Laboratories that measure proteins in many small samples need a single-use 96-well plate for electrochemiluminescence assays. The floor of each well is a small electrochemical cell. The user coats it with a binding reagent, adds sample and labelled reagent, washes, and adds read buffer. A reader then presses sprung pins against the underside of one well at a time, applies a few volts and measures the light.

No well may leak, share current with another or light up its neighbour. The plate has to run in ordinary plate-handling equipment, and column 1 must be recognisable by eye and by touch. It meets water, aqueous buffers and a wipe of dilute ethanol, and is never reused. It is a cheap consumable, so cost decides between designs that work. The reader's pin pattern will follow the plate's, repeated at 9 mm.

| Item | Target or limit |
|---|---|
| Volume | 1,000,000 a year |
| Footprint (SBS) | 127.76 × 85.48 mm, ±0.25; nest 128.3 × 86.1 mm |
| Height | 14.35 ±0.25 mm |
| Flange | 2.41 ±0.38 mm high, at least 1.27 mm wide |
| Body above flange, for lids | 122.5–124.5 × 80.5–82.3 mm |
| Wells | 9 mm pitch; A1 at 14.38 and 11.24 mm from the edges |
| Well capacity | at least 340 µl; read at 150 µl |
| Capture area per well | at least 10 mm² |
| Reader contact | up to 4 N on a contact; a well still works if one pin of each polarity misses |
| Contact clearance | at least 1 mm above a bench or a stacked plate |
| Gripper | 26 N on the long walls, 5–10 mm above the base |
| Sealing-film roller | 50 N on the top |
| Stacking | seats by its own weight from 1 mm aside |
| Barcode | at least 45 × 5.5 mm, on the row H side |
| Empty mass | at most 45 g |
| Temperature | 4–37 °C |

---

The standards fix the outside of this plate and the position of every well. What remains is how to put wiring under 96 cups of liquid without a leak, and how to make that cheaply a million times a year.

**Ninety-six cups with a wired floor**

My first thought is a moulded plate with closed wells and electrodes printed inside them. A screen can't reach a floor some 10 mm down a hole 6 to 7 mm wide, and the current would still need a way out through the plastic. So I leave the wells open below and close them all with one flat sheet, printed before assembly. A rigid circuit board could be that sheet, but it is a lot of material to throw away after one run. Polyester film, 0.125 mm thick, takes screen printing on both faces and needs little stiffness, because the frame backs it.

For the frame I choose black medical-grade polystyrene, injection moulded. It shrinks about 0.5%, which suits a field of wells 99 mm long between end centres. Polypropylene shrinks more and is harder to stick to. The black wall helps to keep each well's light at home.

A solid block with 96 bores is the simplest frame. Its field would be 109.8 × 73.8 × 10.4 mm, or 84 cm³, less 35 cm³ of bores. At 1.05 g/cm³ that is 52 g, over the limit before there is a skirt. Thick plastic between the bores would also cool slowly and sink. I make each well a tube instead, 8.2 mm outside and 7.0 mm inside at the mouth, with deep pockets between. Webs 0.5 mm thick at deck level tie the tubes together, and a 0.8 mm pocket floor leaves one flat bond face underneath.

The floor height is squeezed from two sides. Capacity wants it low: a bore of 7.0 mm at the mouth and 6.4 mm at the floor needs about 9.6 mm of depth for 340 µl. Stacking wants it high, because the plate below enters the base. I put the bond face 3.45 mm above the bench, which gives 10.9 mm of depth and 385 µl.

**Getting current out without a hole in the liquid**

The working spot is a 4 mm opening in a printed dielectric, so the dielectric sets its area, 12.6 mm², and its edge helps hold a coating drop. The counter electrode has to sit near it. A full ring round the spot would cut the spot's carbon off from everything outside, and its through-hole would have to lie under the liquid. I split the counter into two segments and let the working carbon run out between them through a 2.4 mm neck. The counter windows are two arcs between radii of 2.55 and 3.0 mm, about 4.8 mm² together.

Each well has four 0.4 mm through-holes, two for each polarity, plugged with silver ink. The nearest edge of any of them is 3.63 mm from the well's axis. The bore's radius is 3.2 mm and the adhesive starts at 3.4 mm, so every hole is covered. Underneath are four contacts, 2 mm across, at the corners of a 6 mm square. Their centres lie about 1 mm outside the bore, so the frame backs the pins, and the pins close the bond instead of peeling it. A track on the underside joins the two counter segments, so one pin of each polarity runs the well.

**A seal 2.2 mm wide**

Liquid glue could creep in over the counter windows, which stop 0.2 mm short of the wall. Welding polyester to polystyrene is no better, as the two don't fuse. I use 0.1 mm double-coated tape with a 6.8 mm hole at each well. That sets the adhesive back 0.2 mm from the bore and leaves 2.2 mm of it between neighbours. The working carbon runs on under the wall as a closed land at least 0.5 mm wide, so the tape has a level path round every well.

Three tapered pegs, 45 mm apart on the bond face, register tape and sheet. The middle one takes a round hole and the outer two take slots, so a difference in length between film and moulding doesn't buckle the film. A lip 0.9 mm deep surrounds the sheet and keeps fingers off its edge.

**Grippers, rollers and stacks**

The skirt is 1 mm thick. It would hang from the deck alone, so I tie it to the wall round the well field with ribs 5.95 mm apart, 19 on each long side and 13 on each end. The outermost end ribs also back the two chamfered corners. The longest bay is 7.1 mm, at the square corners of a long wall. Taking the 10.4 mm high panel as a beam fixed at both ends, 26 N in the middle gives 26 × 7.1 / 8 = 23 N·mm. Over a section modulus of 1.73 mm³ that is 13 MPa, against roughly 40 MPa for polystyrene.

A hard pinch of 70 N by hand sets the spacing. With ribs 12 mm apart it would come to about 57 MPa between two ribs of an end wall, to more in the longer bays at its corners, and to about 64 MPa in a 12.6 mm bay of a long wall. A broken polystyrene edge can cut through a glove. In the 7.1 mm bay the same pinch gives 70 × 7.1 / 8 = 62 N·mm, or 36 MPa. That is only a tenth below the limit, so the corners are to be pinched on the first mouldings.

For stacking, the base is recessed 1.5 mm. A recess that fitted closely all round would thicken the flange wall from 0.9 to about 1.5 mm. Eight small nubs do the centring instead. They are ramped at 23° from vertical, catch a plate from 1.24 mm aside and leave it 0.6 mm of play a side. The ribs end level with the recess's ledge, so the bead of the plate below slides on them and can't hook inside the skirt.

Rims and bead share one plane at 14.35 mm, which gives a sealing film a separate ring at each well. Two 6.3 mm chamfers mark column 1.

**Making it**

The frame's mould parts at the base, with 96 pins for the bores and draft of 0.5° or more. Three tunnel gates enter the front wall, each in line with a rib. Their scars lie above 11 mm, clear of the gripper band and the label. Ejectors push on the pocket floors, away from rims and bond face.

Tape, film and label are die cut. The tape's holes and register holes are cut in one stroke, and the film is printed on its own register holes. The 384 through-holes want a matched piercing die. The label is bought-in self-adhesive polyester stock, 51 × 6.5 mm.

The sheet is tested for opens and shorts first. Tape and sheet are then laminated on three pins and laid onto the inverted frame, where the 0.8 mm pegs enter before the adhesive touches. The bond is rolled down, spot centring is checked, and the label goes on last.

**Against the brief**

- Volume: moulding, die cutting and screen printing all suit a million a year. Cost: not costed.
- Footprint, height and well positions: met at nominal size; moulded tolerances to be tested.
- Flange: met, 2.41 mm high, with about 1.4 mm of flat left after its roundings.
- Body: met, 123.9 × 81.6 mm at the flange and 123.5 × 81.2 mm at the top.
- Capacity: met, 385 µl. Capture area: met, 12.6 mm².
- Reader contact: two contacts for each polarity; 4 N and working on one pair to be tested.
- Contact clearance: met, 3.2 mm above a bench and 1.7 mm above a stacked plate.
- Gripper: met by the estimate above, 13 MPa.
- Roller: one rim has 14.3 mm², so 50 N on it alone is 3.5 MPa. Bending of the whole field is to be tested.
- Stacking: the ramps reach far enough; seating by weight to be tested.
- Barcode: met, 51 × 6.5 mm. It lies in the gripper band and stands 0.1 mm proud.
- Mass: met, 40 g: about 36 cm³ of polystyrene is 38 g, and film and tape add 2 g.
- Temperature: from 20 to 37 °C the frame outgrows the film by about 0.05 mm at each end, which the soft adhesive has to take in shear. To be tested.
- Column 1: met, marked by the two chamfers.
- Leaks, stray current, stray light and the ethanol wipe: to be tested.

The weakest point is register. Peg play, shrinkage and printing error can add up to about 0.2 mm, which uses all of the adhesive's set-back and all of the margin at the counter windows. At 37 °C the end wells shift by another 0.05 mm, which overruns both. Before release, either those three errors must be held to 0.15 mm together, or the tape's holes must grow and the counter windows shrink. The set-back also leaves a slit that holds 0.4 µl after a wash. I accept that to keep glue out of the well.

design.py (build123d, millimetres) builds the pieces and their assembly, and ends with product, the parts list, where each made piece names the folder of its shop programs. Its other words: joins: how the copies of a body hold; order: each copy with the way it comes from, and how far; yearly: how many are made in a year; spec: the ratings, loads, sizes and flows of such a product.

FILE: design.py
"""96-well electrochemiluminescence assay plate: a moulded frame, bonded to a sheet of electrodes."""
from math import radians, tan

from build123d import *


# Base: SBS plate with the short flange
base_l, base_w, base_r = 127.76, 85.48, 3.18
height, flange_h = 14.35, 2.41
flange_wall = 0.9
draft, fine_draft = 1, 0.5

# Skirt: SBS top, which takes a lid; its outline is given at the flange
body_l, body_w, body_r = 123.9, 81.6, 1.5
key_chamfer = 6.3  # marks A1 and H1
bead_w, bead_h, edge_r, root_r = 0.8, 0.5, 0.25, 0.2
gate_count, gate_pitch, gate_z = 3, 35.7, 11.9  # each on a rib
scar_l, scar_w, scar_depth = 1.8, 1.2, 0.1
wall, inner_r = 1, 0.25  # skirt, deck and inner wall

# Wells: SBS wells 96, centred on the base
columns, rows, pitch = 12, 8, 9
tube_d, mouth_d, web_t = 8.2, 7, 0.5
field_l, field_w, field_r = 109.8, 73.8, 0.6
floor_d, bore_depth = 6.4, 10.9  # 385 microlitres to the brim
pocket_floor = 0.8

# Underside
lip_h, lip_draft = 0.9, 15  # guards the sheet's edge
rib_t, rib_pitch, side_ribs, end_ribs = 0.7, 5.95, 19, 13  # back the skirt against a gripper or a thumb
nub_t, nub_x, nub_y = 0.8, 45, 27  # centre the plate in a stack
nub_ramp = 23  # leads in from 1.25 aside, and clears the largest SBS top, 124.5 x 82.3
peg_count, peg_pitch, peg_d, peg_h, peg_draft = 3, 45, 1.2, 0.8, 10  # register sheet and tape to the wells

# Electrode sheet and its adhesive
sheet_l, sheet_w, sheet_r = 109.2, 73.2, 1
sheet_t = 0.125
tape_t, tape_hole_d = 0.1, 6.8  # the adhesive stands 0.2 back from the bore
register_d, register_l = 1.3, 1.7  # a hole on the middle peg, slots on the outer ones

# Inks of one well, about its centre
cell, cell_r = 8.7, 2  # working carbon: it runs on under the wall as a closed, level land for the adhesive
counter_l, counter_w, counter_r = 7.2, 5.4, 0.5  # over both counter segments, which are islands in it
neck_w, electrode_gap = 2.4, 0.25  # the working carbon between the segments, and the gap round them
spot_d, window_d = 4, 6  # the dielectric's openings: the spot, and an arc on each segment, 0.2 inside the bore
overlap, ink_margin = 0.15, 0.5  # the dielectric on the carbon's edges, and short of the sheet's
contact_d, contact_at, track_w = 2, 3, 0.8  # under the walls, which back the reader's pins
via_d, working_via, counter_via = 0.4, (1.2, 3.8), (3.2, -2.1)  # under the adhesive, out of the liquid

# Label
label_l, label_w, label_r, label_t = 51, 6.5, 1.5, 0.1
label_x, label_z = 28.4, 6.5

# Handling
grams = 40  # empty
grip_z = 7.5  # middle of the band that grippers use

deck_z = height - bead_h
ceiling_z = deck_z - wall
bond_z = height - bore_depth
pocket_z = bond_z + pocket_floor
lip_z = bond_z - lip_h
ledge_z = flange_h - flange_wall
tape_z = bond_z - tape_t
sheet_z = tape_z - sheet_t
weight = round(grams * 0.00981, 2)


def lean(rise, angle=draft):
    return rise * tan(radians(angle))


def front_wall(x, z):
    """A plane on the drafted front wall, facing out."""
    return Plane(Location((x, -body_w / 2 + lean(z - flange_h), z), (90 - draft, 0, 0)))


def facing_down(z):
    return Plane((0, 0, z), x_dir=(1, 0, 0), z_dir=(0, 0, -1))


def level_face(builder, z):
    return builder.faces().filter_by(Plane.XY).sort_by(lambda face: abs(face.center().Z - z))[0]


def wells():
    return GridLocations(pitch, pitch, columns, rows)


def gates():
    return GridLocations(gate_pitch, 0, gate_count, 1)


def pegs():
    return GridLocations(peg_pitch, 0, peg_count, 1)


def both_sides(x, y):
    return [(x, y), (-x, -y)]


def through_holes():
    return [(well.position.X + x, well.position.Y + y)
            for well in wells() for x, y in both_sides(*working_via) + both_sides(*counter_via)]


def bottom_outline():
    """The outline that sheet and tape share, with its register holes."""
    with BuildSketch() as outline:
        RectangleRounded(sheet_l, sheet_w, sheet_r)
        Circle(register_d / 2, mode=Mode.SUBTRACT)
        with Locations(both_sides(peg_pitch, 0)):
            SlotOverall(register_l, register_d, mode=Mode.SUBTRACT)
    return outline.sketch


def skirt_outline(z, inset=0):
    """The keyed outline of the skirt at a height, or a line inside it."""
    with BuildSketch() as outline:
        Rectangle(body_l, body_w)
        chamfer(outline.vertices().group_by(Axis.X)[0], key_chamfer)
        fillet(outline.vertices(), body_r)
        if inward := inset + lean(z - flange_h):
            offset(amount=-inward)
    return outline.sketch


def make_well_frame():
    with BuildPart() as frame:
        # Flange and skirt
        with BuildSketch():
            RectangleRounded(base_l, base_w, base_r)
        extrude(amount=flange_h, taper=draft)
        fillet(frame.edges().group_by(Axis.Z)[-1], edge_r)
        with BuildSketch(Plane.XY.offset(flange_h)):
            add(skirt_outline(flange_h))
        extrude(amount=height - flange_h, taper=draft)
        fillet(level_face(frame, flange_h).inner_wires()[0].edges(), root_r)

        # Deck, sunk inside its bead
        with BuildSketch(facing_down(height)):
            add(skirt_outline(height, bead_w))
        extrude(amount=bead_h, taper=draft, mode=Mode.SUBTRACT)
        fillet(frame.edges().group_by(Axis.Z)[-1], edge_r)
        fillet(level_face(frame, deck_z).edges(), root_r)

        # Scars where the three tunnel gates break out of the front wall
        with BuildSketch(front_wall(0, gate_z)):
            with gates():
                SlotOverall(scar_l, scar_w, rotation=90)
        extrude(amount=-scar_depth, mode=Mode.SUBTRACT)

        # Stacking recess with its ramped nubs, and the hollow inside the skirt
        with BuildSketch():
            RectangleRounded(base_l - 2 * flange_wall, base_w - 2 * flange_wall, base_r - flange_wall)
            with GridLocations(2 * nub_x, base_w, 2, 2):
                Rectangle(nub_t, base_w - body_w, mode=Mode.SUBTRACT)
            with GridLocations(base_l, 2 * nub_y, 2, 2):
                Rectangle(base_l - body_l, nub_t, mode=Mode.SUBTRACT)
        extrude(amount=ledge_z, taper=draft, mode=Mode.SUBTRACT)
        with BuildSketch():
            RectangleRounded(base_l - 2 * flange_wall, base_w - 2 * flange_wall, base_r - flange_wall)
        extrude(amount=ledge_z, taper=nub_ramp, mode=Mode.SUBTRACT)
        with BuildSketch(Plane.XY.offset(ledge_z)):
            add(skirt_outline(ledge_z, wall))
        extrude(amount=ceiling_z - ledge_z, taper=draft, mode=Mode.SUBTRACT)

        # Inner wall, and ribs that end level with the ledge, so that the plate below slides on them
        with BuildSketch(facing_down(ceiling_z)):
            RectangleRounded(field_l + 2 * wall, field_w + 2 * wall, field_r + wall)
        extrude(amount=ceiling_z - lip_z, taper=draft)
        fillet(level_face(frame, ceiling_z).edges(), inner_r)
        with BuildSketch(facing_down(ceiling_z)):
            with GridLocations(rib_pitch, 0, side_ribs, 1):
                Rectangle(rib_t, body_w - wall)
        extrude(amount=ceiling_z - ledge_z, taper=fine_draft)
        with BuildSketch(facing_down(ceiling_z)):
            add(skirt_outline(flange_h, wall / 2))  # ends the outermost ribs inside the chamfered wall
            with GridLocations(0, rib_pitch, 1, end_ribs + 1):
                Rectangle(body_l, rib_pitch - rib_t, mode=Mode.SUBTRACT)
        extrude(amount=ceiling_z - ledge_z, taper=fine_draft)
        with BuildSketch(Plane.XY.offset(ledge_z)):
            RectangleRounded(field_l + 3 * wall, field_w + 3 * wall, field_r + wall)
        extrude(amount=lip_z - ledge_z, taper=lip_draft, mode=Mode.SUBTRACT)  # no ribs under the inner wall

        # Flat bond face inside its lip, and the register pegs
        with BuildSketch(Plane.XY.offset(lip_z)):
            flare = lean(lip_h, lip_draft)
            RectangleRounded(field_l + 2 * flare, field_w + 2 * flare, field_r + flare)
        extrude(amount=lip_h, taper=lip_draft, mode=Mode.SUBTRACT)
        with BuildSketch(facing_down(bond_z)):
            with pegs():
                Circle(peg_d / 2)
        extrude(amount=peg_h, taper=peg_draft)

        # Well field: one deep pocket, crossed by webs up to the deck
        web_h = deck_z - pocket_z
        web_root = web_t + 2 * lean(web_h, fine_draft)
        with BuildSketch(facing_down(deck_z)):
            RectangleRounded(field_l, field_w, field_r)
        extrude(amount=web_h, taper=draft, mode=Mode.SUBTRACT)
        fillet(level_face(frame, pocket_z).edges(), inner_r)
        with BuildSketch(Plane.XY.offset(pocket_z)):
            with GridLocations(pitch, 0, columns, 1):
                Rectangle(web_root, field_w + wall)
        extrude(amount=web_h, taper=fine_draft)
        with BuildSketch(Plane.XY.offset(pocket_z)):
            with GridLocations(0, pitch, 1, rows):
                Rectangle(field_l + wall, web_root)
        extrude(amount=web_h, taper=fine_draft)

        # Tubes, level with the bead, and their bores
        tube_h = height - pocket_z
        upright = (Align.CENTER, Align.CENTER, Align.MIN)
        with Locations((0, 0, pocket_z)), wells():
            Cone(tube_d / 2 + lean(tube_h, fine_draft), tube_d / 2, tube_h, align=upright)
        with Locations((0, 0, bond_z)), wells():
            Cone(floor_d / 2, mouth_d / 2, bore_depth, align=upright, mode=Mode.SUBTRACT)
    return frame.part


def make_adhesive_layer():
    # Polyester tape with adhesive on both faces, an unbroken ring round each well
    with BuildPart() as tape:
        with BuildSketch():
            add(bottom_outline())
            with wells():
                Circle(tape_hole_d / 2, mode=Mode.SUBTRACT)
        extrude(amount=tape_t)
    return tape.part


def make_electrode_sheet():
    # The floor of all wells: polyester film that is printed with carbon electrodes and a dielectric on top,
    # and with contacts underneath, whose ink plugs the through-holes
    with BuildPart() as sheet:
        with BuildSketch():
            add(bottom_outline())
            with Locations(through_holes()):
                Circle(via_d / 2, mode=Mode.SUBTRACT)
        extrude(amount=sheet_t)
    return sheet.part


def make_label():
    with BuildPart() as label:
        with BuildSketch():
            RectangleRounded(label_l, label_w, label_r)
        extrude(amount=label_t)
    return label.part


gripped = {"grip": "Well frame-1", "at": list(front_wall(0, grip_z).origin)}

if __name__ == "__main__":
    assembly = Compound(children=[
        Location((0, 0, 0)) * make_well_frame(),  # Well frame-1
        Location((0, 0, tape_z)) * make_adhesive_layer(),  # Adhesive layer-1
        Location((0, 0, sheet_z)) * make_electrode_sheet(),  # Electrode sheet-1
        Location(front_wall(label_x, label_z)) * make_label(),  # Label-1
    ])

product = {
    "name": "96-well electrochemiluminescence assay plate",
    "yearly": 1000000,
    "pieces": {
        "Well frame": {"folder": "well_frame", "material": "PS medical", "finish": "black plastic"},
        "Adhesive layer": {"folder": "adhesive_layer", "material": "polyester film", "finish": "clear"},
        # Heat-stabilised film, screen printed with silver, carbon and dielectric inks
        "Electrode sheet": {"folder": "electrode_sheet", "material": "polyester film", "finish": "black plastic"},
        "Label": {"folder": "label", "material": "polyester film", "finish": "white plastic"},
    },
    "joins": [  # pressure-sensitive adhesive
        ["Adhesive layer-1", "Electrode sheet-1", "glue"],
        ["Adhesive layer-1", "Well frame-1", "glue"],
        ["Label-1", "Well frame-1", "glue"],
    ],
    "order": [
        {"put": ["Well frame-1"]},
        {"group": "bottom", "steps": [  # laminated on three pins through the register holes
            {"put": ["Electrode sheet-1"]},
            {"put": ["Adhesive layer-1"], "from": [0, 0, 1], "travel": 10},
        ]},
        {"put": ["@bottom"], "from": [0, 0, -1], "travel": 15},  # the pegs enter before the adhesive touches
        {"put": ["Label-1"], "from": [0, -1, 0], "travel": 10},
    ],
    "spec": {
        "size": [base_l, base_w, height],
        "grams": grams,
        "mates": [["Well frame-1", "SBS plate"], ["Well frame-1", "SBS top"], ["Well frame-1", "wells 96"]],
        "wetted": ["Well frame-1", "Electrode sheet-1", "Adhesive layer-1"],  # the last only at its cut edges
        "meets": ["water"],  # aqueous buffers and samples
        "range_c": [4, 37],
        "loads": [
            {"on": "Well frame-1", "newtons": 26, "way": [0, 1, 0],
             "at": list(front_wall(-rib_pitch / 2, grip_z).origin)},  # a gripper's finger, between two ribs
            {"on": "Well frame-1", "newtons": 70, "way": [-1, 0, 0],
             "at": [body_l / 2 - lean(grip_z - flange_h), rib_pitch / 2, grip_z]},  # a hard pinch on the end wall
            {"on": "Well frame-1", "newtons": 50, "way": [0, 0, -1],
             "at": [pitch / 2 - (tube_d + mouth_d) / 4, pitch / 2, height]},  # a sealing roller on the rims
            {"on": "Electrode sheet-1", "newtons": 4, "way": [0, 0, 1],
             "at": [pitch / 2 - contact_at, pitch / 2 - contact_at, sheet_z]},  # the reader's pins
        ],
        "acts": [
            {"act": "lift", "mate": "bench", "from": 0, "to": 50, **gripped, "by": ["weight"],
             "curve": [[0, 0], [0.5, weight], [50, weight]], "source": "worked"},
            {"act": "plate grip", "mate": "gripper", "from": 0, "to": 0.05, **gripped,
             "by": ["stiffness of the ribbed skirt"], "curve": [[0, 0], [0.05, 15]], "source": "worked"},
            {"act": "plate in nest", "mate": "SBS nest", "from": 0, "to": 5, **gripped,
             "by": ["the nest's spring on the flange"],
             "curve": [[0, -weight], [2.5, -weight], [3.5, 3], [4.8, 1.5], [5, 5]], "source": "estimated"},
            # In the next three the hand moves the tip, lid or film, and the frame is only held
            {"act": "pipette tip into a well", "mate": "tip 200", "from": 0, "to": 9, "hold": "Well frame-1",
             "by": ["the tip touched off on the bore"], "curve": [[0, 0], [7, 0], [9, 0.2]], "source": "estimated"},
            {"act": "plate lid", "mate": "SBS lid", "from": 0, "to": 6.5, "hold": "Well frame-1",
             "by": ["weight of the lid"], "curve": [[0, 0], [0.2, 0.2], [6.5, 0.2]], "source": "estimated"},
            # The peel force rises and falls at each column of rims; the curve joins its peaks
            {"act": "seal peel", "mate": "sealing film", "from": 0, "to": 125, "hold": "Well frame-1", "by": ["adhesive"],
             "curve": [[0, 0], [3, 10], [10, 5], [115, 5], [122, 10], [125, 0]], "source": "estimated"},
            {"act": "lift off the reader's stack", "mate": "SBS plate", "from": 0, "to": 20, **gripped, "by": ["weight"],
             "curve": [[0, 0], [0.2, weight], [20, weight]], "source": "worked"},
        ],
    },
}
